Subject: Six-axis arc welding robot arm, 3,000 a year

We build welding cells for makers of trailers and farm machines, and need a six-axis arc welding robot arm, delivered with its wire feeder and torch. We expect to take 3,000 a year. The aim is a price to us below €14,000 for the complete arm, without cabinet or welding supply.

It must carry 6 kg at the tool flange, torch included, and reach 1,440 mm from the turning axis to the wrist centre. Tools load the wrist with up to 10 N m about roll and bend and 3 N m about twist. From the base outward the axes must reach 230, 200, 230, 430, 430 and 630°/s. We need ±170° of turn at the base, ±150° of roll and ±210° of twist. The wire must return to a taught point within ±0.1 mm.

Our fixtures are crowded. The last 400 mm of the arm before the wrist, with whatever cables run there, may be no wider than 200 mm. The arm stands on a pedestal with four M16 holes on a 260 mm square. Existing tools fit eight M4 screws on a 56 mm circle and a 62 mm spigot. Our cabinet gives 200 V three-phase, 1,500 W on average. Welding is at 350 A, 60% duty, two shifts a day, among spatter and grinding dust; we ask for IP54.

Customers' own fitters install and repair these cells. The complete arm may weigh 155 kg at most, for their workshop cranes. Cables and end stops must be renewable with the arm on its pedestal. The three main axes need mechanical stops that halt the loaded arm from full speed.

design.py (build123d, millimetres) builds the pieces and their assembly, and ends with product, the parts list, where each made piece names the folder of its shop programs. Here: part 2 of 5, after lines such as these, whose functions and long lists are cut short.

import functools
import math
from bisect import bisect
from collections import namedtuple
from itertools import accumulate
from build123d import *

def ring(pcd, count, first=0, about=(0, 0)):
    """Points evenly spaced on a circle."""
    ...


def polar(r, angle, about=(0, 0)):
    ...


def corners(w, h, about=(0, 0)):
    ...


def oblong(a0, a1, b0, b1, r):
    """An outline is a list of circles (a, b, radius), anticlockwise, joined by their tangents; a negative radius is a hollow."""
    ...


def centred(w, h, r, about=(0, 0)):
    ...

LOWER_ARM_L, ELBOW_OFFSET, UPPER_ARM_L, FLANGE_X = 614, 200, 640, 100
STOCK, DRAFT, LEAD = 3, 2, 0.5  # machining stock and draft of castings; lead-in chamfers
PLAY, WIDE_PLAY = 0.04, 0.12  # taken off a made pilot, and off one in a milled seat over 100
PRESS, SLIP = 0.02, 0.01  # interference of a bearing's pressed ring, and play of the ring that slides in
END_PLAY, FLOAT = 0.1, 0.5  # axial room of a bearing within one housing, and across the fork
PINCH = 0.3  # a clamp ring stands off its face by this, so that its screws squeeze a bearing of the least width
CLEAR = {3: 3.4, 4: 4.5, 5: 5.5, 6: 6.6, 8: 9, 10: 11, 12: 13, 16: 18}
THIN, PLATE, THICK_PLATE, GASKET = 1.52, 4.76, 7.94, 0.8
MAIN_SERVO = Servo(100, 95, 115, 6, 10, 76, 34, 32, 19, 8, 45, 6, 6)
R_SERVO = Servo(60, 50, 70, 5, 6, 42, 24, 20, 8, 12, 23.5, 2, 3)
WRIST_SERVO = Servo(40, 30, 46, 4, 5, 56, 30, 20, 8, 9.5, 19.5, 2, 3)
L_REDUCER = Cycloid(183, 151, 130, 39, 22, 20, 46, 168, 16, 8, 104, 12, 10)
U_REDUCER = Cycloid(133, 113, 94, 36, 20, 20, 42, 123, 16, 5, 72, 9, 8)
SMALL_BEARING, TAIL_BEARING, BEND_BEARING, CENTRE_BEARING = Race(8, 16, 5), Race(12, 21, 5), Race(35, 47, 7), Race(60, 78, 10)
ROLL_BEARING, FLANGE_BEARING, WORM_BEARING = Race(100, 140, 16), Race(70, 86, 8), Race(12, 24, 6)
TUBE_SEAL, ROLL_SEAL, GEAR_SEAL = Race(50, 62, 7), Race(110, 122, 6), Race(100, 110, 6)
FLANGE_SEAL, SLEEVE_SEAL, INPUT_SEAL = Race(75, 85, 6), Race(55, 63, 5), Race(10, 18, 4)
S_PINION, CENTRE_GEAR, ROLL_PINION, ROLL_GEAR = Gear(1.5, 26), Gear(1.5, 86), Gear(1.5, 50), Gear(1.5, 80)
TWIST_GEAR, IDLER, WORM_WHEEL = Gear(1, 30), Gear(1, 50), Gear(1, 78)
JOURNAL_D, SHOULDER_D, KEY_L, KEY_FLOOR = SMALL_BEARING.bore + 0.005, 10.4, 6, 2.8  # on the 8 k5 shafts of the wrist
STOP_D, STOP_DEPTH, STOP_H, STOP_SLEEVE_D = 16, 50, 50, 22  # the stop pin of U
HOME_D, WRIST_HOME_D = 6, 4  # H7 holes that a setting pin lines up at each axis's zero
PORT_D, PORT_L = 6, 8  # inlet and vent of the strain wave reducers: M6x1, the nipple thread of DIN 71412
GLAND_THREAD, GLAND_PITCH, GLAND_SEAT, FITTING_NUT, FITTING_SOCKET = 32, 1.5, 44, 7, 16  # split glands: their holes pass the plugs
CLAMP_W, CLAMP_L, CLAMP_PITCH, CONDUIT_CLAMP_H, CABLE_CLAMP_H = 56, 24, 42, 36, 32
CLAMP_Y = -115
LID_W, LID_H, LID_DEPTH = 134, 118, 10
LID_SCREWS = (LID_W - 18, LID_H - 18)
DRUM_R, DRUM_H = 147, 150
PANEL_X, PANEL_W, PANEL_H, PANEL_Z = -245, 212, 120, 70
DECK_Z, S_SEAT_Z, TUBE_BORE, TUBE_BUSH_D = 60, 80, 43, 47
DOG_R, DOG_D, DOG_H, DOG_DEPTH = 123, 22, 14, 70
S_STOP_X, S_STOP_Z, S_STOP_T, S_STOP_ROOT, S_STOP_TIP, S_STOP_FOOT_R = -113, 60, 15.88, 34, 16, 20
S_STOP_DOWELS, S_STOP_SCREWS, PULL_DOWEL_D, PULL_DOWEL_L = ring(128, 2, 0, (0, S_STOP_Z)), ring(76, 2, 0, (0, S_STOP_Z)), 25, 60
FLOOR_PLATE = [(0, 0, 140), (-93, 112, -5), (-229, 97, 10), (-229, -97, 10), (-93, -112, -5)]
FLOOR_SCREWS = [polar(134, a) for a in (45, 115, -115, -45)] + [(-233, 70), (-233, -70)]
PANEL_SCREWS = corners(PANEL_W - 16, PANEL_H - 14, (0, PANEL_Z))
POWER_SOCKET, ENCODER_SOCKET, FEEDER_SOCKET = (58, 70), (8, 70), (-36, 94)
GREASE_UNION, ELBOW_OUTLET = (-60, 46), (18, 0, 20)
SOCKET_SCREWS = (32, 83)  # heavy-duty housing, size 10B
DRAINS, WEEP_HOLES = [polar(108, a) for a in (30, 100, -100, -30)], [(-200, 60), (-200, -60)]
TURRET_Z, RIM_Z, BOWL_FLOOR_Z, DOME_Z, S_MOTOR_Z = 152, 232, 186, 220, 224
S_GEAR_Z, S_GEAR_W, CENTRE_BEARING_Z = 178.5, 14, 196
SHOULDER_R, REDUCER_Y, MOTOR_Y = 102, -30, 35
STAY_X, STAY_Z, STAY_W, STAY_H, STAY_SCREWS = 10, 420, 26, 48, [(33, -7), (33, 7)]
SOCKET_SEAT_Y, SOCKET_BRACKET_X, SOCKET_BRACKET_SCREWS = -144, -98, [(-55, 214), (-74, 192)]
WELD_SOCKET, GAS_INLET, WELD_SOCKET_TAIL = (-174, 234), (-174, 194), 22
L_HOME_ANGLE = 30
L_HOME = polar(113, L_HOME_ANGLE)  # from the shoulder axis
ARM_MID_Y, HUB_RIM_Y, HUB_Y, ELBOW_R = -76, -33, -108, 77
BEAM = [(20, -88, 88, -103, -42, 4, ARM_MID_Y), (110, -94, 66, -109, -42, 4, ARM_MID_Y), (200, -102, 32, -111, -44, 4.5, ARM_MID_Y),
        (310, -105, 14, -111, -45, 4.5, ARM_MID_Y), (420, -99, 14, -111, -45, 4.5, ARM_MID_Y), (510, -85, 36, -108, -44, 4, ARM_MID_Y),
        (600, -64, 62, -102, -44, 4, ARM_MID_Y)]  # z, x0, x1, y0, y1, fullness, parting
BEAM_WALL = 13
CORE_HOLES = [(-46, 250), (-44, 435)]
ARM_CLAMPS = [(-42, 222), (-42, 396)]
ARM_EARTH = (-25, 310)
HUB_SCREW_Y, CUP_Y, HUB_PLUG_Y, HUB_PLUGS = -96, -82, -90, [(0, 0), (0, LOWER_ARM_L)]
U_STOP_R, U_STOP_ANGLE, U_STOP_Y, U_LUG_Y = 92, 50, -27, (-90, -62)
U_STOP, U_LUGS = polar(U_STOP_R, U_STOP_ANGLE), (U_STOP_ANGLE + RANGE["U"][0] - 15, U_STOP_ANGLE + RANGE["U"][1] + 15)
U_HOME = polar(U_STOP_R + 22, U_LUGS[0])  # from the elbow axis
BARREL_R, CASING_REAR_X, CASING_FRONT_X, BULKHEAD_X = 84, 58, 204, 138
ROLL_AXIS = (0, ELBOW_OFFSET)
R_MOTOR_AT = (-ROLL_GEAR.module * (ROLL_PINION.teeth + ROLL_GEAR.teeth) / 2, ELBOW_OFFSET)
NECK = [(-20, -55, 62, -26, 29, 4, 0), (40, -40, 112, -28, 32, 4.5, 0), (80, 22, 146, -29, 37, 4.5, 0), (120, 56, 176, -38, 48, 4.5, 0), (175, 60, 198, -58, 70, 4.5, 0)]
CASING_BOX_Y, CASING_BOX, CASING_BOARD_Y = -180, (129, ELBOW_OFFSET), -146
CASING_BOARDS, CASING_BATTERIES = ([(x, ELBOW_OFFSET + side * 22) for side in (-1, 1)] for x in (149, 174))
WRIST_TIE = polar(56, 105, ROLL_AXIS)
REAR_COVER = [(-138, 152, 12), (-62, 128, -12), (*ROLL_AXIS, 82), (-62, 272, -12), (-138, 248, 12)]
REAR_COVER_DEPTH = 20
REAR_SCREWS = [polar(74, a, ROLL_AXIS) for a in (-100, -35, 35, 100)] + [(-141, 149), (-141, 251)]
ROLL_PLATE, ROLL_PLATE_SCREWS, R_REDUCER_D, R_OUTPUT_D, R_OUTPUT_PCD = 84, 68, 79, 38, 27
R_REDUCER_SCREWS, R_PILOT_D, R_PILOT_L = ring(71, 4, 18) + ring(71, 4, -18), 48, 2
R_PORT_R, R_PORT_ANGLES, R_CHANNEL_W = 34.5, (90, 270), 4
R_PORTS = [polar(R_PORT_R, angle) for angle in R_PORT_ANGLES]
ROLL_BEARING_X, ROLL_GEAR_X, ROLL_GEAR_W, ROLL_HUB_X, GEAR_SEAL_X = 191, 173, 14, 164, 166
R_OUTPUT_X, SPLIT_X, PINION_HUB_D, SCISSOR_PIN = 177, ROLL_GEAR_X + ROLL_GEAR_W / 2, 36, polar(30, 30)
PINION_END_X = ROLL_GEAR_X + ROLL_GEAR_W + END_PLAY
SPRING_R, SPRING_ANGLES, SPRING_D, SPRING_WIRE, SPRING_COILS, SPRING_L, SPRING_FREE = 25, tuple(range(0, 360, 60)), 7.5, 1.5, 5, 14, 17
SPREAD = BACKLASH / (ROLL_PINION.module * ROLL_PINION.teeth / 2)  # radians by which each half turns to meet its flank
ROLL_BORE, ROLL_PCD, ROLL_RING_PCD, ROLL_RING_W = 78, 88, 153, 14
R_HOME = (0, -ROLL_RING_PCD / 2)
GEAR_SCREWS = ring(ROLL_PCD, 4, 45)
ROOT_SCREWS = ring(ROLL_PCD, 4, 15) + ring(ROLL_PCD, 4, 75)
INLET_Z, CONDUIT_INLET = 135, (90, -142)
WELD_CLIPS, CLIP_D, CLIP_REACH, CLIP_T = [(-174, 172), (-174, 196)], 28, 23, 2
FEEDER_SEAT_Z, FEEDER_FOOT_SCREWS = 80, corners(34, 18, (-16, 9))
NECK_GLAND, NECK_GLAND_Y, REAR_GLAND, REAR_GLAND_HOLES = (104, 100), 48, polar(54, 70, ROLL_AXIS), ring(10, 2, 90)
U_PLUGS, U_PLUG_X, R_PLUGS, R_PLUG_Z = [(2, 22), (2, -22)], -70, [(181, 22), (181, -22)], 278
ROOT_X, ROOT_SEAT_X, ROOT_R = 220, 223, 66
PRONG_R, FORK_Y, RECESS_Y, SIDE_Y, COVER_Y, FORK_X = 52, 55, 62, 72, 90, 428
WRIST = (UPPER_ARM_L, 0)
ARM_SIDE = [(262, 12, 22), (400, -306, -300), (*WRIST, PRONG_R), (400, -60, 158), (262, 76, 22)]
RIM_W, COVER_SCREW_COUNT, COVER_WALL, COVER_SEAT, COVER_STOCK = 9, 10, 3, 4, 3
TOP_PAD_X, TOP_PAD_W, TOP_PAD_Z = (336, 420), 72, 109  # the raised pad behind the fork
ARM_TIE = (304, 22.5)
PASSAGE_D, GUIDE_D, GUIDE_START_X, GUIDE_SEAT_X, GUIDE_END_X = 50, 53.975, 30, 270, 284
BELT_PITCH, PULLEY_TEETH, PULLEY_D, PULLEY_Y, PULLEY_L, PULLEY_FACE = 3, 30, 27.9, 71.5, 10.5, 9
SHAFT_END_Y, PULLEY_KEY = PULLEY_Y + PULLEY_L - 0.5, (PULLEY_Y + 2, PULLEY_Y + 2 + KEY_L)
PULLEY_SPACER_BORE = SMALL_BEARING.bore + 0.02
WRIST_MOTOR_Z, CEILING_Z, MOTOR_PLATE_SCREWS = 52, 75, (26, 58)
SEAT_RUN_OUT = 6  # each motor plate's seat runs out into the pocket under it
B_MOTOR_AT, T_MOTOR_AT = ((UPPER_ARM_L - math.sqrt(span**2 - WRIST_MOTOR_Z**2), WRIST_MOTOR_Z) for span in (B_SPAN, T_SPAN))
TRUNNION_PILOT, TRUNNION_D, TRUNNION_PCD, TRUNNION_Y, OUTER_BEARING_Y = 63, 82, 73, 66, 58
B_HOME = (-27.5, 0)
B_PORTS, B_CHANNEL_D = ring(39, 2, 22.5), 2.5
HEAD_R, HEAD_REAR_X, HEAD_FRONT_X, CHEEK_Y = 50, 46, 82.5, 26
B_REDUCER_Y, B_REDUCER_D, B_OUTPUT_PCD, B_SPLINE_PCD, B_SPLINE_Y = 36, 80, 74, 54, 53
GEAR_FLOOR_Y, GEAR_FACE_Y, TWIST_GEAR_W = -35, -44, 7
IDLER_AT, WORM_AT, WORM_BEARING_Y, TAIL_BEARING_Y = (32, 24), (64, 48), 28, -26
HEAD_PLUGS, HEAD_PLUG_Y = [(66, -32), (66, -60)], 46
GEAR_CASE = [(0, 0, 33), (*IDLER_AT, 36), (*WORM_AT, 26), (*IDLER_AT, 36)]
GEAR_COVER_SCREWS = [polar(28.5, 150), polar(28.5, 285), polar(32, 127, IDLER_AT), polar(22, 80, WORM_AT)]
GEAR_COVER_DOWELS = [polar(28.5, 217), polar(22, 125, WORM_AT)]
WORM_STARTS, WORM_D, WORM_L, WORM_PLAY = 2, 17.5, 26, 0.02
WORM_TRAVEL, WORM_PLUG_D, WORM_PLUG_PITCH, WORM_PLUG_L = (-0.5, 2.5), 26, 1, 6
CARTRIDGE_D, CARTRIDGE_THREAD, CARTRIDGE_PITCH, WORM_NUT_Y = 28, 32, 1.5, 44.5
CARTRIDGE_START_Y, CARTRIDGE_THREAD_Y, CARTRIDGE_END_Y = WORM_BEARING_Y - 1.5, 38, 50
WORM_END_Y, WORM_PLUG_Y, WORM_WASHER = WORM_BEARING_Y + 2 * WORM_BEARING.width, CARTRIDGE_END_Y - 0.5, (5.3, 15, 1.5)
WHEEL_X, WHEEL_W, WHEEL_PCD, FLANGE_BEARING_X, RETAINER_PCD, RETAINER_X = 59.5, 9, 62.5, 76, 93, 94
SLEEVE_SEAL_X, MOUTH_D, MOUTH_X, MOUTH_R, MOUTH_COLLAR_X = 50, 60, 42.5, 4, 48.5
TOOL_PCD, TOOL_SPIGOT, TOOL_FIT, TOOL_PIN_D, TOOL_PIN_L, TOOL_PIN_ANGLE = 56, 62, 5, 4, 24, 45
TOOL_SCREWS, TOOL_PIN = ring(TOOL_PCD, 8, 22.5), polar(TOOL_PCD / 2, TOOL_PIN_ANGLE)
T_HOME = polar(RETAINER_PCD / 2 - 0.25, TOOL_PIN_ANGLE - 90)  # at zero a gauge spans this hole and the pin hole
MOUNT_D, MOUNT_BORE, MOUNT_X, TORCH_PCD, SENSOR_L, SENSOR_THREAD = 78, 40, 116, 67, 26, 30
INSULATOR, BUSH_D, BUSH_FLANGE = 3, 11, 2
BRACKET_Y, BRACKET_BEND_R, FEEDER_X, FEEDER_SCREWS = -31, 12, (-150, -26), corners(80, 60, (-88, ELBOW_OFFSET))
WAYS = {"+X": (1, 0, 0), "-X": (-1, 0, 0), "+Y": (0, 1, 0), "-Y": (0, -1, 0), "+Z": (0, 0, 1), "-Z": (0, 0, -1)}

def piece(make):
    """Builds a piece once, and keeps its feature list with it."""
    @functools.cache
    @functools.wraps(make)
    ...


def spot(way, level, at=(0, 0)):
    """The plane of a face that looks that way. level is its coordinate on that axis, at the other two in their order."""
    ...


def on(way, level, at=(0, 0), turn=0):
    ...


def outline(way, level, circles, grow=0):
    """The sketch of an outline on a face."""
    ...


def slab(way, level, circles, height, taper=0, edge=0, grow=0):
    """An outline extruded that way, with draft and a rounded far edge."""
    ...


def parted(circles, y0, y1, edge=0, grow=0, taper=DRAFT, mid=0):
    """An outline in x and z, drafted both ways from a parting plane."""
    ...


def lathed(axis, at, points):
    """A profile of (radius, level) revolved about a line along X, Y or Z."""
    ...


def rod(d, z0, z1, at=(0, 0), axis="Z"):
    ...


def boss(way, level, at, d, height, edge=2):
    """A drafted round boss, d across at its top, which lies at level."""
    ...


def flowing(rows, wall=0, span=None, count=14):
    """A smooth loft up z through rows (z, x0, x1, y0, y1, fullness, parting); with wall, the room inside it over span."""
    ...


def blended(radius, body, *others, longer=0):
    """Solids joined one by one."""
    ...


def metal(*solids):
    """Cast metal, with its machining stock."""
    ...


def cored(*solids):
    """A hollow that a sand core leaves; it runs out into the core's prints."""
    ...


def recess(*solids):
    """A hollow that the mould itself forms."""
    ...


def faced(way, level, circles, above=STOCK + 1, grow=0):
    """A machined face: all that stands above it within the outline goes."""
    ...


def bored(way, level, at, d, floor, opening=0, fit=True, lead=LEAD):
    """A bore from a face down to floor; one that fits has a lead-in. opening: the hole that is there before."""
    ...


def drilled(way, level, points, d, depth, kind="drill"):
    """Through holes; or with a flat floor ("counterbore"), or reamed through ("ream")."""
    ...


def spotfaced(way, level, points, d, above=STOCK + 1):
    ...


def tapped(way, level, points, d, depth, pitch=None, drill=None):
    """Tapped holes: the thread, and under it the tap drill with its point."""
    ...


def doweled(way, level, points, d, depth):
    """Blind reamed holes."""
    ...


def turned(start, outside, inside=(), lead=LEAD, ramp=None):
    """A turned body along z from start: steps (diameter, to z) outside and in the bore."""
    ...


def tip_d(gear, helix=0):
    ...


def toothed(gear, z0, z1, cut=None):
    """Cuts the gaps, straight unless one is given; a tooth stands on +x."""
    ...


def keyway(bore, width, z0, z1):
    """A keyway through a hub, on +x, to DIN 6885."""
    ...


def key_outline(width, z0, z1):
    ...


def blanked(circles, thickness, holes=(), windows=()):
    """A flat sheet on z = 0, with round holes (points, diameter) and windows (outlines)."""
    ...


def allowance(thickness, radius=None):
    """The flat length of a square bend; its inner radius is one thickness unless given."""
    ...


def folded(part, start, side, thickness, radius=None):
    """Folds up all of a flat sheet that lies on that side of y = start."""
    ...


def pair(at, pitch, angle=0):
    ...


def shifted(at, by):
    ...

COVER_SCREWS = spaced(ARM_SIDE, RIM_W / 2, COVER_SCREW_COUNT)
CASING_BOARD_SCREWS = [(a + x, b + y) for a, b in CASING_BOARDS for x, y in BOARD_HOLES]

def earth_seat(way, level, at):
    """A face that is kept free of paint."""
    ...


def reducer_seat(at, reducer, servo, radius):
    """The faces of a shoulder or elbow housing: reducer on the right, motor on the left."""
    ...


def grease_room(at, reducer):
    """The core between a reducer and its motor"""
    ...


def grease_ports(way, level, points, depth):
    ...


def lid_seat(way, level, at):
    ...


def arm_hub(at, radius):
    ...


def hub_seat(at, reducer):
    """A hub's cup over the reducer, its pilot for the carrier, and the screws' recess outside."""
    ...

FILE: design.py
@piece
def make_lower_arm():
    """A hollow beam, bowed backward, between two cupped hubs."""
    elbow = (0, LOWER_ARM_L)
    with BuildPart() as arm:
        pads = [slab("-Y", -100, centred(CLAMP_W + 6, CLAMP_L + 6, 6, at), -100 - CLAMP_Y + 2, DRAFT, 2) for at in ARM_CLAMPS]
        metal(blended(3, blended(8, flowing(BEAM), arm_hub((0, 0), SHOULDER_R), arm_hub(elbow, ELBOW_R)), *pads))
        homes = [L_HOME, shifted(U_HOME, elbow)]
        for angle, tip, r in ((U_LUGS[0], homes[1], 8), (U_LUGS[1], polar(U_STOP_R + 6, U_LUGS[1], elbow), 10.5)):  # these lugs meet the U stop pin near its free end
            metal(parted([(*polar(66, angle, elbow), 16), (*tip, r)], *U_LUG_Y, 3, mid=ARM_MID_Y))
        metal(parted([(*polar(90, L_HOME_ANGLE), 13), (*homes[0], 8)], -86, HUB_RIM_Y - 1, 3, mid=ARM_MID_Y),
              parted([(*homes[1], 9)], U_LUG_Y[0] - 1, HUB_RIM_Y - 1, 2, mid=ARM_MID_Y),  # lugs of the L and U zeros
              boss("-Y", CLAMP_Y - 2, ARM_EARTH, 18, 14))
        cored(flowing(BEAM, BEAM_WALL, (50, 585)) - [rod(2 * r + 6, HUB_Y, HUB_RIM_Y, at, "Y") for at, r in (((0, 0), SHOULDER_R), (elbow, ELBOW_R))],
              *[slab("+Y", ARM_MID_Y, [(x, z - 6, 22), (x, z + 6, 22)], 62, DRAFT) for x, z in CORE_HOLES])
        hub_seat((0, 0), L_REDUCER)
        hub_seat(elbow, U_REDUCER)
        drilled("+Y", HUB_RIM_Y - 1, homes, HOME_D, HUB_RIM_Y - U_LUG_Y[0], "ream")
        earth_seat("-Y", CLAMP_Y, ARM_EARTH)
        for at in ARM_CLAMPS:
            faced("-Y", CLAMP_Y, centred(CLAMP_W + 14, CLAMP_L + 14, 10, at))
            tapped("-Y", CLAMP_Y, pair(at, CLAMP_PITCH), 6, 12)
        grease_ports("-Y", HUB_PLUG_Y, HUB_PLUGS, 14)
    return arm.part


@piece
def make_casing():
    """The elbow: U housing, neck, roll barrel, and on the right the box for the roll drive and the boards."""
    rear, front = CASING_REAR_X - 5, CASING_FRONT_X + 5
    with BuildPart() as casing:
        barrel = blended(10, rod(2 * BARREL_R, 0, front + 30, ROLL_AXIS, "X"), slab("-Y", 0, oblong(rear - 4, 203, 130, 270, 16), -CASING_BOX_Y + STOCK, 1.5, 5))
        metal(barrel & parted(oblong(rear - 1, front, 90, 310, 10), -200, 100, taper=1.5), flowing(NECK), parted([(0, 0, ELBOW_R)], REDUCER_Y - STOCK, MOTOR_Y + STOCK, 5),
              parted(oblong(-48, 16, 40, FEEDER_SEAT_Z + STOCK, 5), -27, 29, 3), parted([(*polar(70, U_LUGS[0]), 13), (*U_HOME, 9)], REDUCER_Y - 1, 8, 3))
        cored(slab("+X", 25, [(-131, 165, 10), (-54, 143, -12), (*ROLL_AXIS, 65), (-54, 257, -12), (-131, 235, 10)], 50),
              slab("+X", CASING_REAR_X + 10, [(-158, 155, 12), (-54, 131, -12), (*ROLL_AXIS, 74), (-54, 269, -12), (-158, 245, 12)], BULKHEAD_X - CASING_REAR_X - 12),
              slab("-Y", CASING_BOARD_Y - 2, centred(LID_W - 20, LID_H - 20, 18, CASING_BOX), 65),
              lathed("X", ROLL_AXIS, [(0, 130), (51, 130), (51, 170), (61, 170), (61, 235), (0, 235)]),
              lathed("X", R_MOTOR_AT, [(0, 130), (43.5, 130), (43.5, BULKHEAD_X - 3), (37, BULKHEAD_X + 3.5), (37, BULKHEAD_X + 9), (40.5, BULKHEAD_X + 9),  # the cone leads the reducer in
                                       (40.5, ROLL_BEARING_X - 2), (25.5, ROLL_BEARING_X - 2), (20, ROLL_BEARING_X + 3.5), (0, ROLL_BEARING_X + 3.5)]),
              flowing(NECK, 11, (20, 150)) - [rod(2 * ELBOW_R - 8, -40, 40, axis="Y"), slab("+Y", -40, [(*U_STOP, 18), (*polar(60, U_STOP_ANGLE), 10)], 80), rod(400, BULKHEAD_X - 2, 220, ROLL_AXIS, "X")],
              *[slab("+X", 130, [(-56, ELBOW_OFFSET + side * 52, 9), (-129, ELBOW_OFFSET + side * 53, 8)], 56, 1, 4) for side in (1, -1)],
              lathed("X", ROLL_AXIS, [(62, 130), (73, 130), (72, 163, 3), (63, 163, 3)]).split(spot("+Y", -34)),
              grease_room((0, 0), U_REDUCER))
        metal(boss("+Y", NECK_GLAND_Y + 2, NECK_GLAND, GLAND_SEAT - 1, 18))
        recess(slab("-Y", U_STOP_Y + STOP_DEPTH - 4, [(*U_STOP, 5)], STOP_DEPTH + 2, -1.2))
        reducer_seat((0, 0), U_REDUCER, MAIN_SERVO, ELBOW_R)
        spotfaced("-Y", U_STOP_Y, [U_STOP], STOP_SLEEVE_D + 2, 6)
        doweled("-Y", U_STOP_Y, [U_STOP], STOP_D, STOP_DEPTH)
        doweled("-Y", REDUCER_Y - 1, [U_HOME], HOME_D, 12)
        lid_seat("-Y", CASING_BOX_Y, CASING_BOX)
        faced("-Y", CASING_BOARD_Y, oblong(124, 185, 152, 248, 17))
        tapped("-Y", CASING_BOARD_Y, CASING_BOARD_SCREWS, 3, 5.5)  # blind: the roll gear's grease lies behind
        tapped("-Y", CASING_BOARD_Y, CASING_BATTERIES, 3, 7)
        spotfaced("+Y", NECK_GLAND_Y, [NECK_GLAND], GLAND_SEAT)
        tapped("+Y", NECK_GLAND_Y, [NECK_GLAND], GLAND_THREAD, 12, GLAND_PITCH, 25)
        faced("+X", CASING_FRONT_X, [(*ROLL_AXIS, BARREL_R + 3)], 7)
        bored("+X", CASING_FRONT_X, ROLL_AXIS, ROLL_BEARING.outside + 2 * PLAY, ROLL_BEARING_X, 120)
        bored("+X", ROLL_BEARING_X, ROLL_AXIS, 128, GEAR_SEAL_X + GEAR_SEAL.width, 100, fit=False)
        bored("+X", GEAR_SEAL_X + GEAR_SEAL.width, ROLL_AXIS, GEAR_SEAL.outside, GEAR_SEAL_X, 100)
        tapped("+X", CASING_FRONT_X, ring(ROLL_RING_PCD, 12, 15, ROLL_AXIS), 5, 10)
        faced("-X", CASING_REAR_X, [(-176, 148, 34), (*ROLL_AXIS, BARREL_R + 4), (-176, 252, 34)], 8)
        faced("-X", BULKHEAD_X, centred(ROLL_PLATE + 1, ROLL_PLATE + 1, 10, R_MOTOR_AT))
        bored("-X", BULKHEAD_X, R_MOTOR_AT, R_REDUCER_D, BULKHEAD_X + 10, 72, lead=0)
        tapped("-X", BULKHEAD_X, corners(ROLL_PLATE_SCREWS, ROLL_PLATE_SCREWS, R_MOTOR_AT), 5, 10)
        spotfaced("-X", BULKHEAD_X, [WRIST_TIE], 16)
        tapped("-X", BULKHEAD_X, [WRIST_TIE], 4, 9)
        tapped("-X", CASING_REAR_X, REAR_SCREWS, 4, 7)
        grease_ports("-X", U_PLUG_X, U_PLUGS, 36)
        faced("+Z", FEEDER_SEAT_Z, oblong(-56, 24, -40, 40, 10))
        tapped("+Z", FEEDER_SEAT_Z, FEEDER_FOOT_SCREWS, 8, 14)
        grease_ports("+Z", R_PLUG_Z, R_PLUGS, 22)
        spotfaced("-Z", INLET_Z, [CONDUIT_INLET], GLAND_SEAT)
        tapped("-Z", INLET_Z, [CONDUIT_INLET], GLAND_THREAD, 11, GLAND_PITCH, 15)
        tapped("-X", CASING_REAR_X, WELD_CLIPS, 5, 9)
    return casing.part


@piece
def make_upper_arm():
    """Root flange, motor room above the cable passage, and the two prongs of the fork."""
    edge = SIDE_Y + 2
    with BuildPart() as arm:
        metal(*[Solid.make_loft([outline("+Y", side * y, ARM_SIDE, grow).outer_wire() for y, grow in ((0, 6), (edge / 2, 4), (edge, 0))]) for side in (1, -1)],
              lathed("X", (0, 0), [(0, ROOT_X - 5), (ROOT_R, ROOT_X - 2), (ROOT_R, 244, 14), (42, 290, 90), (33, 400, 200), (31, 470), (0, 470)]),
              parted(oblong(ROOT_X + 1, ROOT_X + 14, R_HOME[1] - 8, -58, 3), -9, 9, 2),  # lug of the R zero
              parted(oblong(*TOP_PAD_X, 88, TOP_PAD_Z, 5), -TOP_PAD_W / 2, TOP_PAD_W / 2, 3))
        for way in ("+Y", "-Y"):
            side = sum(WAYS[way])
            recess(slab(way, side * (RECESS_Y + 2), ARM_SIDE, 12, -3, grow=-RIM_W - 0.5),
                   slab(way, 0, oblong(253, 414, 30.5, CEILING_Z, 5), RECESS_Y + 3, -1.5),
                   slab(way, side * 38, oblong(284, 412, 5.5, 15.5, 4), RECESS_Y - 35, -DRAFT))
        cored(slab("+Z", -100, oblong(FORK_X, 800, -FORK_Y, FORK_Y, 42), 250) & parted(oblong(380, 715, -78, 126, 20), -60, 60),
              lathed("X", (0, 0), [(0, 190), (ROLL_BORE / 2, 192), (ROLL_BORE / 2, GUIDE_SEAT_X), (PASSAGE_D / 2, GUIDE_SEAT_X), (PASSAGE_D / 2, 480), (0, 480)]))
        for way, motor in (("+Y", B_MOTOR_AT), ("-Y", T_MOTOR_AT)):
            side = sum(WAYS[way])
            faced(way, side * SIDE_Y, [c for c in ARM_SIDE if c[2] > 0], grow=12)
            tapped(way, side * SIDE_Y, COVER_SCREWS, 4, 9)
            faced(way, side * RECESS_Y, centred(52, 71 + SEAT_RUN_OUT, 6, shifted(motor, (0, -SEAT_RUN_OUT / 2))))
            tapped(way, side * RECESS_Y, corners(*MOTOR_PLATE_SCREWS, motor), 4, 9)
            faced(way, side * RECESS_Y, [(*WRIST, TRUNNION_D / 2 + 1)])
            bored(way, side * RECESS_Y, WRIST, TRUNNION_PILOT, side * (FORK_Y - 1))
            tapped(way, side * RECESS_Y, ring(TRUNNION_PCD, 6, 0, WRIST), 4, 9)
        spotfaced("+Y", RECESS_Y, [ARM_TIE], 16)
        tapped("+Y", RECESS_Y, [ARM_TIE], 4, 9)
        faced("-X", ROOT_X, [(0, 0, ROOT_R + 2)], 6)
        bored("-X", ROOT_X, (0, 0), ROLL_SEAL.bore, ROOT_SEAT_X, ROLL_BORE - 2)
        bored("-X", GUIDE_SEAT_X, (0, 0), 54.1, GUIDE_END_X, PASSAGE_D - 2)
        tapped("-X", ROOT_SEAT_X, ROOT_SCREWS, 5, 13)
        drilled("-X", ROOT_X + 1, [R_HOME], HOME_D, 13, "ream")
    return arm.part


def bearing_pocket(way, level, at, spare=0):
    """A blind seat that a small bearing slides into, with a relief under its inner ring."""
    floor = level - sum(WAYS[way]) * (SMALL_BEARING.width + spare)
    bored(way, level, at, SMALL_BEARING.outside + SLIP, floor)
    drilled(way, floor, [at], 12, 0.6, "counterbore")


@piece
def make_wrist_head():
    """The barrel of the T axis between two cheeks: B reducer on the left, gear case on the right."""
    with BuildPart() as head:
        metal(slab("-Y", 0, GEAR_CASE, -GEAR_FACE_Y + 2, DRAFT, grow=1.5), slab("-Y", 0, [(0, 0, 30), (60, -18, 14), (60, 18, 14)], 37, DRAFT, 4),
              slab("+Y", 0, [(0, 0, 45), (60, -16, 14), (60, 16, 14)], B_REDUCER_Y + 4, DRAFT, 3))
        cored(parted(oblong(-62, 100, -95, 92, 30), -CHEEK_Y, CHEEK_Y))
        barrel = lathed("X", (0, 0), [(0, HEAD_REAR_X - 1), (HEAD_R, HEAD_REAR_X + 1, 7), (HEAD_R, HEAD_FRONT_X + 2), (0, HEAD_FRONT_X + 4)])
        metal(blended(3, barrel, parted([(*WORM_AT, 17), (WORM_AT[0], 30, 17)], -30, 35, 6), parted([(66, -62, 16), (66, -20, 16)], -22, HEAD_PLUG_Y + 1.5, 7)))
        metal(parted([(*WORM_AT, CARTRIDGE_THREAD / 2 + 5.5)], -8, WORM_NUT_Y + 1.5, 1.5, taper=1.2))
        recess(slab("-Y", WORM_BEARING_Y - 6, [(*WORM_AT, 7.5)], 70, -1.5), slab("+Y", WORM_BEARING_Y, [(*WORM_AT, 11.5)], 25, -1.5))
        cored(lathed("X", (0, 0), [(0, 30), (26, 30), (26, 57), (38, 57), (38, 95), (0, 95)]), parted([(66, -62, 8), (66, -20, 8)], -14, 32, 4))  # grease pocket
        faced("+X", HEAD_FRONT_X, [(0, 0, HEAD_R + 1)], 9)
        bored("+X", HEAD_FRONT_X, (0, 0), FLANGE_BEARING.outside, FLANGE_BEARING_X, 74)
        bored("+X", FLANGE_BEARING_X, (0, 0), 82.5, SLEEVE_SEAL_X + SLEEVE_SEAL.width, 50, fit=False)
        bored("+X", SLEEVE_SEAL_X + SLEEVE_SEAL.width, (0, 0), SLEEVE_SEAL.outside, MOUTH_COLLAR_X, 50)
        bored("+X", MOUTH_COLLAR_X, (0, 0), MOUTH_D, MOUTH_X - FLOAT, 50, fit=False)
        tapped("+X", HEAD_FRONT_X, ring(RETAINER_PCD, 6), 3, 6.5)
        faced("-Y", GEAR_FACE_Y, GEAR_CASE, 7, 1.5)
        faced("-Y", GEAR_FLOOR_Y, [(0, 0, 19), (*IDLER_AT, 28), (*WORM_AT, 18), (*IDLER_AT, 28)], GEAR_FLOOR_Y - GEAR_FACE_Y)
        tail = GEAR_FLOOR_Y + WORM_TRAVEL[1]
        drilled("-Y", GEAR_FLOOR_Y, [WORM_AT], 35, WORM_TRAVEL[1], "counterbore")
        drilled("-Y", tail, [WORM_AT], WORM_D + 3, WORM_BEARING_Y - tail, "counterbore")
        for at in ((0, 0), IDLER_AT):
            bearing_pocket("-Y", GEAR_FLOOR_Y, at)
        thread = WORM_NUT_Y - CARTRIDGE_THREAD_Y - WORM_TRAVEL[0] + CARTRIDGE_PITCH
        spotfaced("+Y", WORM_NUT_Y, [WORM_AT], 44)
        tapped("+Y", WORM_NUT_Y, [WORM_AT], CARTRIDGE_THREAD, thread, CARTRIDGE_PITCH, thread + 2.5)
        bored("+Y", WORM_NUT_Y - thread - 2.5, WORM_AT, CARTRIDGE_D, CARTRIDGE_START_Y + WORM_TRAVEL[0], 23)
        bored("+Y", CARTRIDGE_START_Y, WORM_AT, TAIL_BEARING.outside + SLIP, tail - FLOAT, WORM_D + 3, lead=0)  # in line with the cartridge's seat
        tapped("-Y", GEAR_FACE_Y, GEAR_COVER_SCREWS, 3, 7)
        doweled("-Y", GEAR_FACE_Y, GEAR_COVER_DOWELS, 3, 5)
        faced("+Y", B_REDUCER_Y + 2, [(0, 0, 46)])
        bored("+Y", B_REDUCER_Y + 2, (0, 0), B_REDUCER_D, B_REDUCER_Y)
        bearing_pocket("+Y", B_REDUCER_Y, (0, 0))
        tapped("+Y", B_REDUCER_Y, ring(B_OUTPUT_PCD, 8), 3, 6)
        spotfaced("+Y", HEAD_PLUG_Y, HEAD_PLUGS, 12)
        tapped("+Y", HEAD_PLUG_Y, HEAD_PLUGS, 6, 8, drill=16)
    return head.part


def shell(way, rim, circles, depth, edge, screws, boss_r=7):
    """A cast cover: a shallow pan with a boss and a sunk seat for each screw."""
    side = sum(WAYS[way])
    metal(slab(way, rim - side * COVER_STOCK, circles, depth + COVER_STOCK, 4, edge))
    room = slab(way, rim - side * COVER_STOCK, circles, depth + COVER_STOCK - COVER_WALL, 4, edge - COVER_WALL, -COVER_WALL)
    recess(room - [slab(way, rim - side * 4, [(*at, boss_r)], depth + 4, -3) for at in screws],
           *[on(way, rim, at) * lathed("Z", (0, 0), [(0, -COVER_STOCK), (1.6, -COVER_STOCK), (1.9, COVER_SEAT + 0.6), (4.4, COVER_SEAT + 0.6), (4.8, depth + 1), (0, depth + 1)]) for at in screws])
    faced(("-" if side > 0 else "+") + way[1], rim, [c for c in circles if c[2] > 0], COVER_STOCK + 1, 20)
    spotfaced(way, rim + side * COVER_SEAT, screws, 10, depth - COVER_SEAT)
    drilled(way, rim + side * COVER_SEAT, screws, CLEAR[4], COVER_SEAT)


@piece
def make_left_cover():
    with BuildPart() as cover:
        shell("+Y", SIDE_Y + GASKET, ARM_SIDE, COVER_Y - SIDE_Y - GASKET, 11, COVER_SCREWS)
    return cover.part


@piece
def make_right_cover():
    """The mirror image of the left cover."""
    with BuildPart() as cover:
        shell("-Y", -SIDE_Y - GASKET, ARM_SIDE, COVER_Y - SIDE_Y - GASKET, 11, COVER_SCREWS)
    return cover.part


@piece
def make_rear_cover():
    face = CASING_REAR_X - REAR_COVER_DEPTH
    with BuildPart() as cover:
        shell("-X", CASING_REAR_X, REAR_COVER, REAR_COVER_DEPTH, 8, REAR_SCREWS, 8)
        metal(boss("+X", face + 8, REAR_GLAND, GLAND_THREAD + 6, 6, 0.8))
        recess(slab("+X", face + COVER_WALL, [(*REAR_GLAND, GLAND_THREAD / 2 - 2)], 6, -3))
        bored("-X", face, ROLL_AXIS, 58, face + 4, fit=False)
        tapped("-X", face, [REAR_GLAND], GLAND_THREAD, 11, GLAND_PITCH)
    return cover.part


@piece
def make_lid():
    """Closes the battery box of the turret, and that of the casing."""
    with BuildPart() as lid:
        shell("+Z", 0, centred(LID_W, LID_H, 12), LID_DEPTH, 6, corners(*LID_SCREWS))
    return lid.part


# ================================================================ Turned pieces

@piece
def make_cable_tube():
    """Keeps the grease of the S reducer off the harness; z as in the base"""
    with BuildPart() as tube:
        turned(S_SEAT_Z - 14, [(TUBE_SEAL.bore + 0.06, S_SEAT_Z + 2), (TUBE_SEAL.bore + 0.5, CENTRE_BEARING_Z), (TUBE_SEAL.bore, DOME_Z - 1)], [(TUBE_BORE, DOME_Z - 1)], ramp="+Z")
    return tube.part


@piece
def make_stop_dog():
    """Slides into the turret from below, is held by low-strength retaining compound, and meets the stop plate. Its thread takes a puller. A crash puts 135 MPa on its seat"""
    with BuildPart() as dog:
        turned(-DOG_DEPTH, [(DOG_D - PLAY, DOG_H)], lead=1)
        tapped("+Z", DOG_H, [(0, 0)], 10, 15)
    return dog.part


@piece
def make_stop_pin():
    """Stays elastic under the U drive's peak torque. In a crash of 270 J it bends by 31 degrees at 500 N m, with 140 MPa on its socket, and is renewed"""
    with BuildPart() as pin:
        turned(-STOP_DEPTH, [(STOP_D - PLAY, STOP_H)], lead=1)
    return pin.part


# No gear is quenched once it has teeth: each is cut from tempered steel, hobbed on its ground seats, and then nitrided, which leaves it true within 0.005.

@piece
def make_turret_pinion():
    """The S motor's input gear, drawn from the motor's flange"""
    end = S_MOTOR_Z - S_GEAR_Z
    with BuildPart() as gear:
        turned(MAIN_SERVO.shoulder, [(34, end - S_GEAR_W - 1), (tip_d(S_PINION), end)], [(MAIN_SERVO.shaft + 0.02, end)])
        toothed(S_PINION, end - S_GEAR_W - 1, end)
        keyway(MAIN_SERVO.shaft, MAIN_SERVO.key, MAIN_SERVO.shoulder, end)
    return gear.part

@piece
def make_roll_shaft():
    """The hollow shaft in the roll bearing; z is the casing's x"""
    start, shoulder = ROLL_BEARING_X + 4, ROLL_BEARING_X + ROLL_BEARING.width
    with BuildPart() as shaft:
        turned(start, [(ROLL_BEARING.bore, shoulder), (ROLL_SEAL.bore - WIDE_PLAY, ROOT_SEAT_X)], [(ROLL_BORE, ROOT_SEAT_X)])
        drilled("-Z", start, ROOT_SCREWS, CLEAR[5], ROOT_SEAT_X - start)
        tapped("-Z", start, GEAR_SCREWS, 5, 11)
    return shaft.part


@piece
def make_roll_gear():
    """Clamps the roll bearing's inner ring against the shaft"""
    end = ROLL_BEARING_X + 4 - PINCH
    with BuildPart() as gear:
        turned(ROLL_HUB_X, [(GEAR_SEAL.bore, ROLL_GEAR_X), (tip_d(ROLL_GEAR), ROLL_GEAR_X + ROLL_GEAR_W), (110, ROLL_BEARING_X), (ROLL_BEARING.bore - PLAY, end)], [(ROLL_BORE, end)], ramp="-Z")
        toothed(ROLL_GEAR, ROLL_GEAR_X, ROLL_GEAR_X + ROLL_GEAR_W)
        drilled("-Z", ROLL_HUB_X, ROOT_SCREWS + GEAR_SCREWS, CLEAR[5], end - ROLL_HUB_X)
    return gear.part


def spring_pockets(way):
    """Each half of the split pinion holds half of every spring, and bears on one of its ends."""
    side, depth = sum(WAYS[way]), SPRING_D / 2 + 0.1
    seat = SPRING_L / 2 - SPREAD * SPRING_R
    pocket = oblong(SPRING_R - 4.5, SPRING_R + 4.5, *sorted((side * seat, side * (seat - SPRING_FREE - 0.5))), 1.7)
    for angle in SPRING_ANGLES:
        faced(way, SPLIT_X - side * depth, [(*polar(b, angle + 90, polar(a, angle)), r) for a, b, r in pocket], depth)


@piece
def make_roll_pinion():
    """The driving half of the split pinion, on the output of the R reducer"""
    with BuildPart() as gear:
        turned(ROLL_GEAR_X, [(tip_d(ROLL_PINION), SPLIT_X), (PINION_HUB_D - PLAY, PINION_END_X)], [(R_OUTPUT_D, R_OUTPUT_X), (14, PINION_END_X)])
        toothed(ROLL_PINION, ROLL_GEAR_X, SPLIT_X)
        spring_pockets("+Z")
        drilled("+Z", PINION_END_X, ring(R_OUTPUT_PCD, 6), CLEAR[4], PINION_END_X - R_OUTPUT_X)
        drilled("+Z", SPLIT_X, [SCISSOR_PIN], 3, SPLIT_X - ROLL_GEAR_X)
    return gear.part


@piece
def make_scissor_gear():
    """The sprung half, which bears on the roll gear's other flanks. It is wound up by one tooth, and a pin keeps it so until it is in mesh"""
    end = ROLL_GEAR_X + ROLL_GEAR_W
    with BuildPart() as gear:
        turned(SPLIT_X, [(tip_d(ROLL_PINION), end)], [(PINION_HUB_D, end)])
        toothed(ROLL_PINION, SPLIT_X, end)
        spring_pockets("-Z")
        drilled("-Z", SPLIT_X, [SCISSOR_PIN], 3.5, end - SPLIT_X)
    return gear.part


@piece
def make_scissor_spring():
    with BuildPart() as spring:
        with BuildSketch():
            Circle(SPRING_D / 2)
            Circle(SPRING_D / 2 - SPRING_WIRE, mode=Mode.SUBTRACT)
        extrude(amount=SPRING_L)
    return spring.part


@piece
def make_roll_ring():
    """Clamps the roll bearing's outer ring and carries the front seal."""
    bearing, end = ROLL_BEARING_X + ROLL_BEARING.width, CASING_FRONT_X + ROLL_RING_W
    with BuildPart() as clamp:
        turned(CASING_FRONT_X + PINCH, [(2 * BARREL_R, end)], [(ROLL_BEARING.outside + PLAY, bearing), (128, bearing + 1), (116, end - ROLL_SEAL.width), (ROLL_SEAL.outside, end)])
        drilled("+Z", end, ring(ROLL_RING_PCD, 12, 15), 10, 6, "counterbore")
        drilled("+Z", end - 6, ring(ROLL_RING_PCD, 12, 15), CLEAR[5], ROLL_RING_W - 6)
        doweled("+Z", end, [R_HOME], HOME_D, 8)
    return clamp.part


@piece
def make_guide_tube():
    """Leads the torch cable through the roll joint, and keeps it off the wrist harness"""
    with BuildPart() as tube:
        with BuildSketch(Plane.XY.offset(GUIDE_START_X)):
            Circle(GUIDE_D / 2)
            Circle(PASSAGE_D / 2, mode=Mode.SUBTRACT)
        extrude(amount=GUIDE_END_X - GUIDE_START_X)
    return tube.part


def trunnion(start, nose, spare):
    """A flanged sleeve that is pushed through a prong from outside. It slides over the input shaft's outer bearing, and its seal keeps the grease off the belt."""
    seat, end = OUTER_BEARING_Y + SMALL_BEARING.width + spare, TRUNNION_Y + INPUT_SEAL.width
    turned(start, [*nose, (TRUNNION_PILOT - PLAY, RECESS_Y), (TRUNNION_D, TRUNNION_Y), (26, end)],
           [(18, OUTER_BEARING_Y - 1), (SMALL_BEARING.outside + SLIP, seat), (13, TRUNNION_Y), (INPUT_SEAL.outside, end)])
    drilled("+Z", TRUNNION_Y, ring(TRUNNION_PCD, 6), CLEAR[4], TRUNNION_Y - RECESS_Y)


@piece
def make_bend_cap():
    """Holds the B reducer's circular spline on the left prong; its grease inlet and vent open over the wave generator's bearing"""
    nose = B_SPLINE_Y - 1.5
    with BuildPart() as cap:
        trunnion(nose, [(44 - PLAY, B_SPLINE_Y)], END_PLAY)
        drilled("+Z", TRUNNION_Y, ring(B_SPLINE_PCD, 8), CLEAR[3], TRUNNION_Y - B_SPLINE_Y)
        drilled("+Z", TRUNNION_Y, B_PORTS, B_CHANNEL_D, TRUNNION_Y - nose)
        tapped("+Z", TRUNNION_Y, B_PORTS, PORT_D, PORT_L + 2, drill=PORT_L + 3.5)
    return cap.part


@piece
def make_bend_trunnion():
    """Carries the head's right cheek, whose bearing floats on it: the B reducer alone locates the head"""
    face = THICK_PLATE - GEAR_FACE_Y
    with BuildPart() as sleeve:
        trunnion(face - BEND_BEARING.width, [(BEND_BEARING.bore - 2 * SLIP, face + FLOAT), (38.5, FORK_Y)], FLOAT)
        drilled("+Z", TRUNNION_Y, [B_HOME], WRIST_HOME_D, TRUNNION_Y - FORK_Y, "ream")
    return sleeve.part


@piece
def make_pulley_spacer():
    """Between an input shaft's bearing and its pulley. The seal runs on it, and it enters from the seal's back"""
    with BuildPart() as spacer:
        turned(OUTER_BEARING_Y + SMALL_BEARING.width, [(INPUT_SEAL.bore, PULLEY_Y)], [(PULLEY_SPACER_BORE, PULLEY_Y)], 0.25)
    return spacer.part


GEAR_Y, WORM_GEAR_BORE = 1 - GEAR_FLOOR_Y, SMALL_BEARING.bore - 0.007
JOURNAL = [(JOURNAL_D, -GEAR_FLOOR_Y), (SHOULDER_D, GEAR_Y)]
INPUT_END = [(SHOULDER_D, OUTER_BEARING_Y), (JOURNAL_D, OUTER_BEARING_Y + SMALL_BEARING.width), (SMALL_BEARING.bore - SLIP, SHAFT_END_Y)]


@piece
def make_twist_shaft():
    """Brings the T drive along the B axis into the head; z is the head's -y"""
    with BuildPart() as shaft:
        turned(-GEAR_FLOOR_Y - SMALL_BEARING.width, [*JOURNAL, (tip_d(TWIST_GEAR), GEAR_Y + TWIST_GEAR_W), *INPUT_END], lead=0.3)
        toothed(TWIST_GEAR, GEAR_Y, GEAR_Y + TWIST_GEAR_W)
        faced("+X", KEY_FLOOR, key_outline(2, *PULLEY_KEY), 1.5)
        tapped("+Z", SHAFT_END_Y, [(0, 0)], 3, 8)
    return shaft.part


@piece
def make_idler():
    """Between the twist shaft and the worm"""
    with BuildPart() as gear:
        turned(-GEAR_FLOOR_Y - SMALL_BEARING.width, [*JOURNAL, (tip_d(IDLER), GEAR_Y + TWIST_GEAR_W), (SHOULDER_D, -GEAR_FACE_Y), (JOURNAL_D, SMALL_BEARING.width - GEAR_FACE_Y)], lead=0.3)
        toothed(IDLER, GEAR_Y, GEAR_Y + TWIST_GEAR_W)
    return gear.part


@piece
def make_worm_gear():
    """The spur gear on the worm, which is backed through the open cartridge while this is pressed on"""
    end = GEAR_Y + TWIST_GEAR_W
    with BuildPart() as gear:
        turned(GEAR_Y, [(tip_d(TWIST_GEAR), end)], [(WORM_GEAR_BORE, end)], 0.3)
        toothed(TWIST_GEAR, GEAR_Y, end)
        keyway(8, 2, GEAR_Y, end)
    return gear.part


@piece
def make_worm_cartridge():
    """Holds the worm's thrust bearings. A face spanner in its two notches sets the mesh, a nut locks it, and a sealant that stays soft closes its thread; z is the head's y"""
    with BuildPart() as sleeve:
        turned(CARTRIDGE_START_Y, [(CARTRIDGE_D - SLIP, CARTRIDGE_THREAD_Y), (CARTRIDGE_THREAD, CARTRIDGE_END_Y)], [(20.5, WORM_BEARING_Y), (WORM_BEARING.outside + SLIP, CARTRIDGE_END_Y)], 0.3)
        tapped("+Z", CARTRIDGE_END_Y, [(0, 0)], WORM_PLUG_D, WORM_PLUG_L + 1.5, WORM_PLUG_PITCH)
        faced("+Z", CARTRIDGE_END_Y - 2, [(*at, 2) for at in pair((0, 0), CARTRIDGE_THREAD + 4)], 2)
    return sleeve.part


@piece
def make_worm_plug():
    """Clamps the worm's thrust bearings in their cartridge; it is set with thread locker, and takes a pin spanner; z is the head's y"""
    with BuildPart() as plug:
        turned(WORM_END_Y, [(WORM_BEARING.outside - 0.4, WORM_PLUG_Y - WORM_PLUG_L), (WORM_PLUG_D, WORM_PLUG_Y)], lead=0.4)
        drilled("-Z", WORM_END_Y, [(0, 0)], 20, 5.5, "counterbore")
        drilled("+Z", WORM_PLUG_Y, pair((0, 0), 16), 3, 2.5, "counterbore")
    return plug.part


@piece
def make_flange():
    """The hollow tool flange, with a press seat for the worm wheel beyond the seal's track; z is the head's x."""
    with BuildPart() as flange:
        turned(HEAD_REAR_X + 2, [(SLEEVE_SEAL.bore - PLAY, WHEEL_X - 1), (SLEEVE_SEAL.bore + PRESS, FLANGE_BEARING_X + PINCH), (FLANGE_BEARING.bore, FLANGE_BEARING_X + FLANGE_BEARING.width),
                                 (FLANGE_SEAL.bore, FLANGE_X - TOOL_FIT), (TOOL_SPIGOT - PLAY, FLANGE_X)], [(PASSAGE_D, FLANGE_X)], 0.3, "-Z")
        doweled("+Z", FLANGE_X, [TOOL_PIN], TOOL_PIN_D + 0.02, 6)
        tapped("+Z", FLANGE_X, TOOL_SCREWS, 4, 8)
        tapped("-Z", FLANGE_BEARING_X + PINCH, ring(WHEEL_PCD, 4), 4, 9.5)
    return flange.part


@piece
def make_mouth_bush():
    """Stands still in the head, trapped by the seal, so that torch cable and lead bend over its round mouth and not over the flange's turning rim"""
    r, throat = PASSAGE_D / 2, HEAD_REAR_X + 2 - FLOAT
    with BuildPart() as bush:
        turned(MOUTH_X, [(MOUTH_D - WIDE_PLAY, MOUTH_COLLAR_X), (SLEEVE_SEAL.outside - 0.3, SLEEVE_SEAL_X)], [(PASSAGE_D, throat), (SLEEVE_SEAL.bore + 0.5, SLEEVE_SEAL_X)], 0.3)
        add(lathed("Z", (0, 0), [(r, MOUTH_X, MOUTH_R), (MOUTH_D, MOUTH_X), (MOUTH_D, SLEEVE_SEAL_X), (r, SLEEVE_SEAL_X)]), mode=Mode.INTERSECT)
    return bush.part


@piece
def make_flange_retainer():
    """Clamps the flange bearing's outer ring and carries the lip seal."""
    with BuildPart() as clamp:
        turned(HEAD_FRONT_X + PINCH, [(2 * HEAD_R, RETAINER_X)], [(FLANGE_BEARING.outside + PLAY, FLANGE_BEARING_X + FLANGE_BEARING.width), (80, RETAINER_X - FLANGE_SEAL.width), (FLANGE_SEAL.outside, RETAINER_X)], 0.3)
        drilled("+Z", RETAINER_X, ring(RETAINER_PCD, 6), CLEAR[3], RETAINER_X - HEAD_FRONT_X)
        doweled("+Z", RETAINER_X, [T_HOME], WRIST_HOME_D, 5)
    return clamp.part


@piece
def make_torch_mount():
    with BuildPart() as mount:
        turned(FLANGE_X - TOOL_FIT + 1, [(MOUNT_D, MOUNT_X)], [(TOOL_SPIGOT, FLANGE_X), (MOUNT_BORE, MOUNT_X)])
        drilled("+Z", MOUNT_X, TOOL_SCREWS, 8, 6, "counterbore")
        drilled("+Z", MOUNT_X - 6, TOOL_SCREWS, CLEAR[4], MOUNT_X - 6 - FLANGE_X)
        tapped("+Z", MOUNT_X, ring(TORCH_PCD, 4), 4, 12)
        drilled("+Z", MOUNT_X, [TOOL_PIN], TOOL_PIN_D - 0.02, MOUNT_X - FLANGE_X, "ream")
    return mount.part


# ================================================================ Sheet and plate

@piece
def make_connector_plate():
    """x and y are the base's y and z; z = 0 is the outer face"""
    with BuildPart() as plate:
        blanked(centred(PANEL_W, PANEL_H, 6, (0, PANEL_Z)), PLATE, [(PANEL_SCREWS, CLEAR[5]), ([FEEDER_SOCKET], 20.4), ([GREASE_UNION], 14.4)],
                [centred(35, 60, 3, at) for at in (POWER_SOCKET, ENCODER_SOCKET)])
        tapped("-Z", 0, corners(*SOCKET_SCREWS, POWER_SOCKET) + corners(*SOCKET_SCREWS, ENCODER_SOCKET), 4, PLATE + 2)
    return plate.part


@piece
def make_floor_plate():
    """Closes the base from below, with a hole under each drain and two under the sockets"""
    with BuildPart() as plate:
        blanked(FLOOR_PLATE, THIN, [(FLOOR_SCREWS, CLEAR[4]), (DRAINS + WEEP_HOLES, 8)])
    return plate.part


@piece
def make_stop_plate():
    """The S stop. Its finger bends at 1630 N m, which is 995 J at 35 degrees; the loaded arm at full reach and speed brings 700 J, and its drive, if still pushing, 176 J.

    The dowels then put 145 MPa on the base. It is renewed through the connector box; x and y are the base's y and z
    """
    top = S_STOP_Z + S_STOP_FOOT_R
    half = [(*S_STOP_DOWELS[0], S_STOP_FOOT_R), (S_STOP_ROOT / 2 + 10, top + 10, -10), (S_STOP_TIP / 2 - 3, DRUM_H - 3, 3)]
    with BuildPart() as plate:
        blanked(half + [(-a, b, r) for a, b, r in half[::-1]], S_STOP_T)
        drilled("+Z", S_STOP_T, S_STOP_SCREWS, CLEAR[12], S_STOP_T)
        drilled("+Z", S_STOP_T, S_STOP_DOWELS, PULL_DOWEL_D + PRESS + SLIP, S_STOP_T, "ream")
    return plate.part


@piece
def make_harness_stay():
    """Holds the harness on the S axis, high enough for the turret's twist; y is the turret's x"""
    start = STAY_X + 2 * PLATE
    with BuildPart() as stay:
        blanked(oblong(-STAY_W / 2, STAY_W / 2, start - allowance(PLATE) - STAY_H, 44, 4), PLATE, [([(y, x) for x, y in STAY_SCREWS], CLEAR[5])])
        folded(stay, start, -1, PLATE)
    return stay.part


@piece
def make_socket_bracket():
    """Takes the welding supply's cable and gas hose on the turret; x and y are the turret's z and -x"""
    start = -SOCKET_BRACKET_X - 2 * PLATE

    def on_leg(y, z):
        return z, start + allowance(PLATE) + SOCKET_SEAT_Y - y - 2 * PLATE

    top, end = on_leg(WELD_SOCKET[0] - 22, WELD_SOCKET[1] + 22)
    with BuildPart() as bracket:
        blanked(oblong(180, top, 46, end, 8), PLATE, [([(z, -x) for x, z in SOCKET_BRACKET_SCREWS], CLEAR[6]), ([on_leg(*WELD_SOCKET)], 24.4), ([on_leg(*GAS_INLET)], 12.4)])
        folded(bracket, start, 1, PLATE)
    return bracket.part


@piece
def make_cable_cover():
    """A channel over the harness and its earth screw, between the lower arm's two clamps."""
    pitch, half = ARM_CLAMPS[1][1] - ARM_CLAMPS[0][1], CLAMP_W / 2
    end, skirt, edge = (pitch + CLAMP_L) / 2, (pitch - CLAMP_L) / 2 - 4, half + 3 + allowance(THIN) + CONDUIT_CLAMP_H - 2
    quarter = [(end - 4, half - 4, 4), (skirt + 2, half + 2, -2), (skirt - 6, edge - 6, 6)]
    with BuildPart() as cover:
        blanked([(i * a, j * b, r) for i, j in ((1, 1), (-1, 1), (-1, -1), (1, -1)) for a, b, r in quarter[::i * j]], THIN, [(corners(pitch, CLAMP_PITCH), CLEAR[6])])
        for side in (1, -1):
            folded(cover, side * (half + 3), side, THIN)
    return cover.part


@piece
def make_feeder_bracket():
    """The web carries the feeder, the foot stands on the U housing; x and y are the casing's -x and z."""
    start = FEEDER_SEAT_Z + THICK_PLATE + BRACKET_BEND_R

    def on_foot(y):
        return start - allowance(THICK_PLATE, BRACKET_BEND_R) - (y - BRACKET_Y - THICK_PLATE - BRACKET_BEND_R)

    shape = [(-8, on_foot(25), 6), (40, on_foot(25), 6), (66, 102, -20), (134, 162, 12), (134, 236, 12), (42, 236, 12), (-2, 110, 12)]
    with BuildPart() as bracket:
        blanked(shape, THICK_PLATE, [([(-x, z) for x, z in FEEDER_SCREWS], BUSH_D + 0.4), ([(88, ELBOW_OFFSET)], 50)])
        folded(bracket, start, -1, THICK_PLATE, BRACKET_BEND_R)
        drilled("-Y", FEEDER_SEAT_Z, [(-x, y - BRACKET_Y) for x, y in FEEDER_FOOT_SCREWS], CLEAR[8], THICK_PLATE)
    return bracket.part


@piece
def make_feeder_insulator():
    """With its four bushes it keeps the welding voltage off the arm; x and y are the casing's -x and z"""
    with BuildPart() as plate:
        blanked(oblong(-FEEDER_X[1] - 5, 140, 144, 242, 8), INSULATOR, [([(-x, z) for x, z in FEEDER_SCREWS], BUSH_D + 0.4)])
    return plate.part


@piece
def make_scissor_retainer():
    """Keeps the scissor gear on the pinion's hub"""
    with BuildPart() as disc:
        blanked([(0, 0, PINION_HUB_D / 2 + 5)], THIN, [(ring(R_OUTPUT_PCD, 6), CLEAR[4])])
    return disc.part


@piece
def make_roll_plate():
    """Centres the R motor on its reducer: the seats of both pilots are bored in one set-up. Two channels lead from grease inlet and vent under the reducer's pilot"""
    with BuildPart() as plate:
        blanked(centred(ROLL_PLATE, ROLL_PLATE, 10), THICK_PLATE, [([(0, 0)], R_PILOT_D - 2)])
        bored("+Z", THICK_PLATE, (0, 0), R_SERVO.pilot, 2 * R_PILOT_L, R_PILOT_D - 2)
        bored("+Z", 2 * R_PILOT_L, (0, 0), R_PILOT_D, -0.5, R_PILOT_D - 2, lead=0)
        drilled("+Z", THICK_PLATE, corners(ROLL_PLATE_SCREWS, ROLL_PLATE_SCREWS), CLEAR[5], THICK_PLATE)
        drilled("+Z", THICK_PLATE, R_REDUCER_SCREWS, CLEAR[4], THICK_PLATE)
        tapped("+Z", THICK_PLATE, ring(R_SERVO.pcd, 4, 45), R_SERVO.screw, THICK_PLATE + 2)
        for angle in R_PORT_ANGLES:
            faced("-Z", 2 * R_PILOT_L, [(*polar(r, angle), R_CHANNEL_W / 2) for r in (R_PILOT_D / 2 - R_CHANNEL_W, R_PORT_R)], 2 * R_PILOT_L)
        tapped("+Z", THICK_PLATE, R_PORTS, PORT_D, THICK_PLATE + 2)
    return plate.part


@piece
def make_motor_plate():
    """Carries a wrist motor, and slides on its slots to tension the belt"""
    with BuildPart() as plate:
        blanked(centred(44, 69, 6), PLATE, [([(0, 0)], WRIST_SERVO.pilot - 2)], [[(*p, CLEAR[4] / 2) for p in pair(at, 4)] for at in corners(*MOTOR_PLATE_SCREWS)])
        bored("-Z", 0, (0, 0), WRIST_SERVO.pilot, PLATE + 0.5, WRIST_SERVO.pilot - 2)
        tapped("-Z", 0, ring(WRIST_SERVO.pcd, 4, 45), WRIST_SERVO.screw, PLATE + 2)
    return plate.part


@piece
def make_pulley_flange():
    """Holds a pulley on its shaft and the belt on the pulley"""
    with BuildPart() as disc:
        blanked([(0, 0, PULLEY_D / 2 + 2)], THIN, [([(0, 0)], CLEAR[3])])
    return disc.part


@piece
def make_gear_cover():
    """Closes the head's gear case and holds two bearings; x and y are the head's x and z."""
    with BuildPart() as cover:
        blanked(GEAR_CASE, THICK_PLATE, [([(0, 0)], 43)])
        bored("+Z", THICK_PLATE, (0, 0), BEND_BEARING.outside - PRESS, THICK_PLATE - BEND_BEARING.width, 43)
        drilled("+Z", THICK_PLATE, GEAR_COVER_SCREWS, 6, 3.5, "counterbore")
        doweled("+Z", THICK_PLATE, [B_HOME], WRIST_HOME_D, 4)
        bearing_pocket("-Z", 0, IDLER_AT, END_PLAY)
        drilled("-Z", 0, GEAR_COVER_SCREWS, CLEAR[3], THICK_PLATE)
        drilled("-Z", 0, GEAR_COVER_DOWELS, 3.02, THICK_PLATE, "ream")
    return cover.part
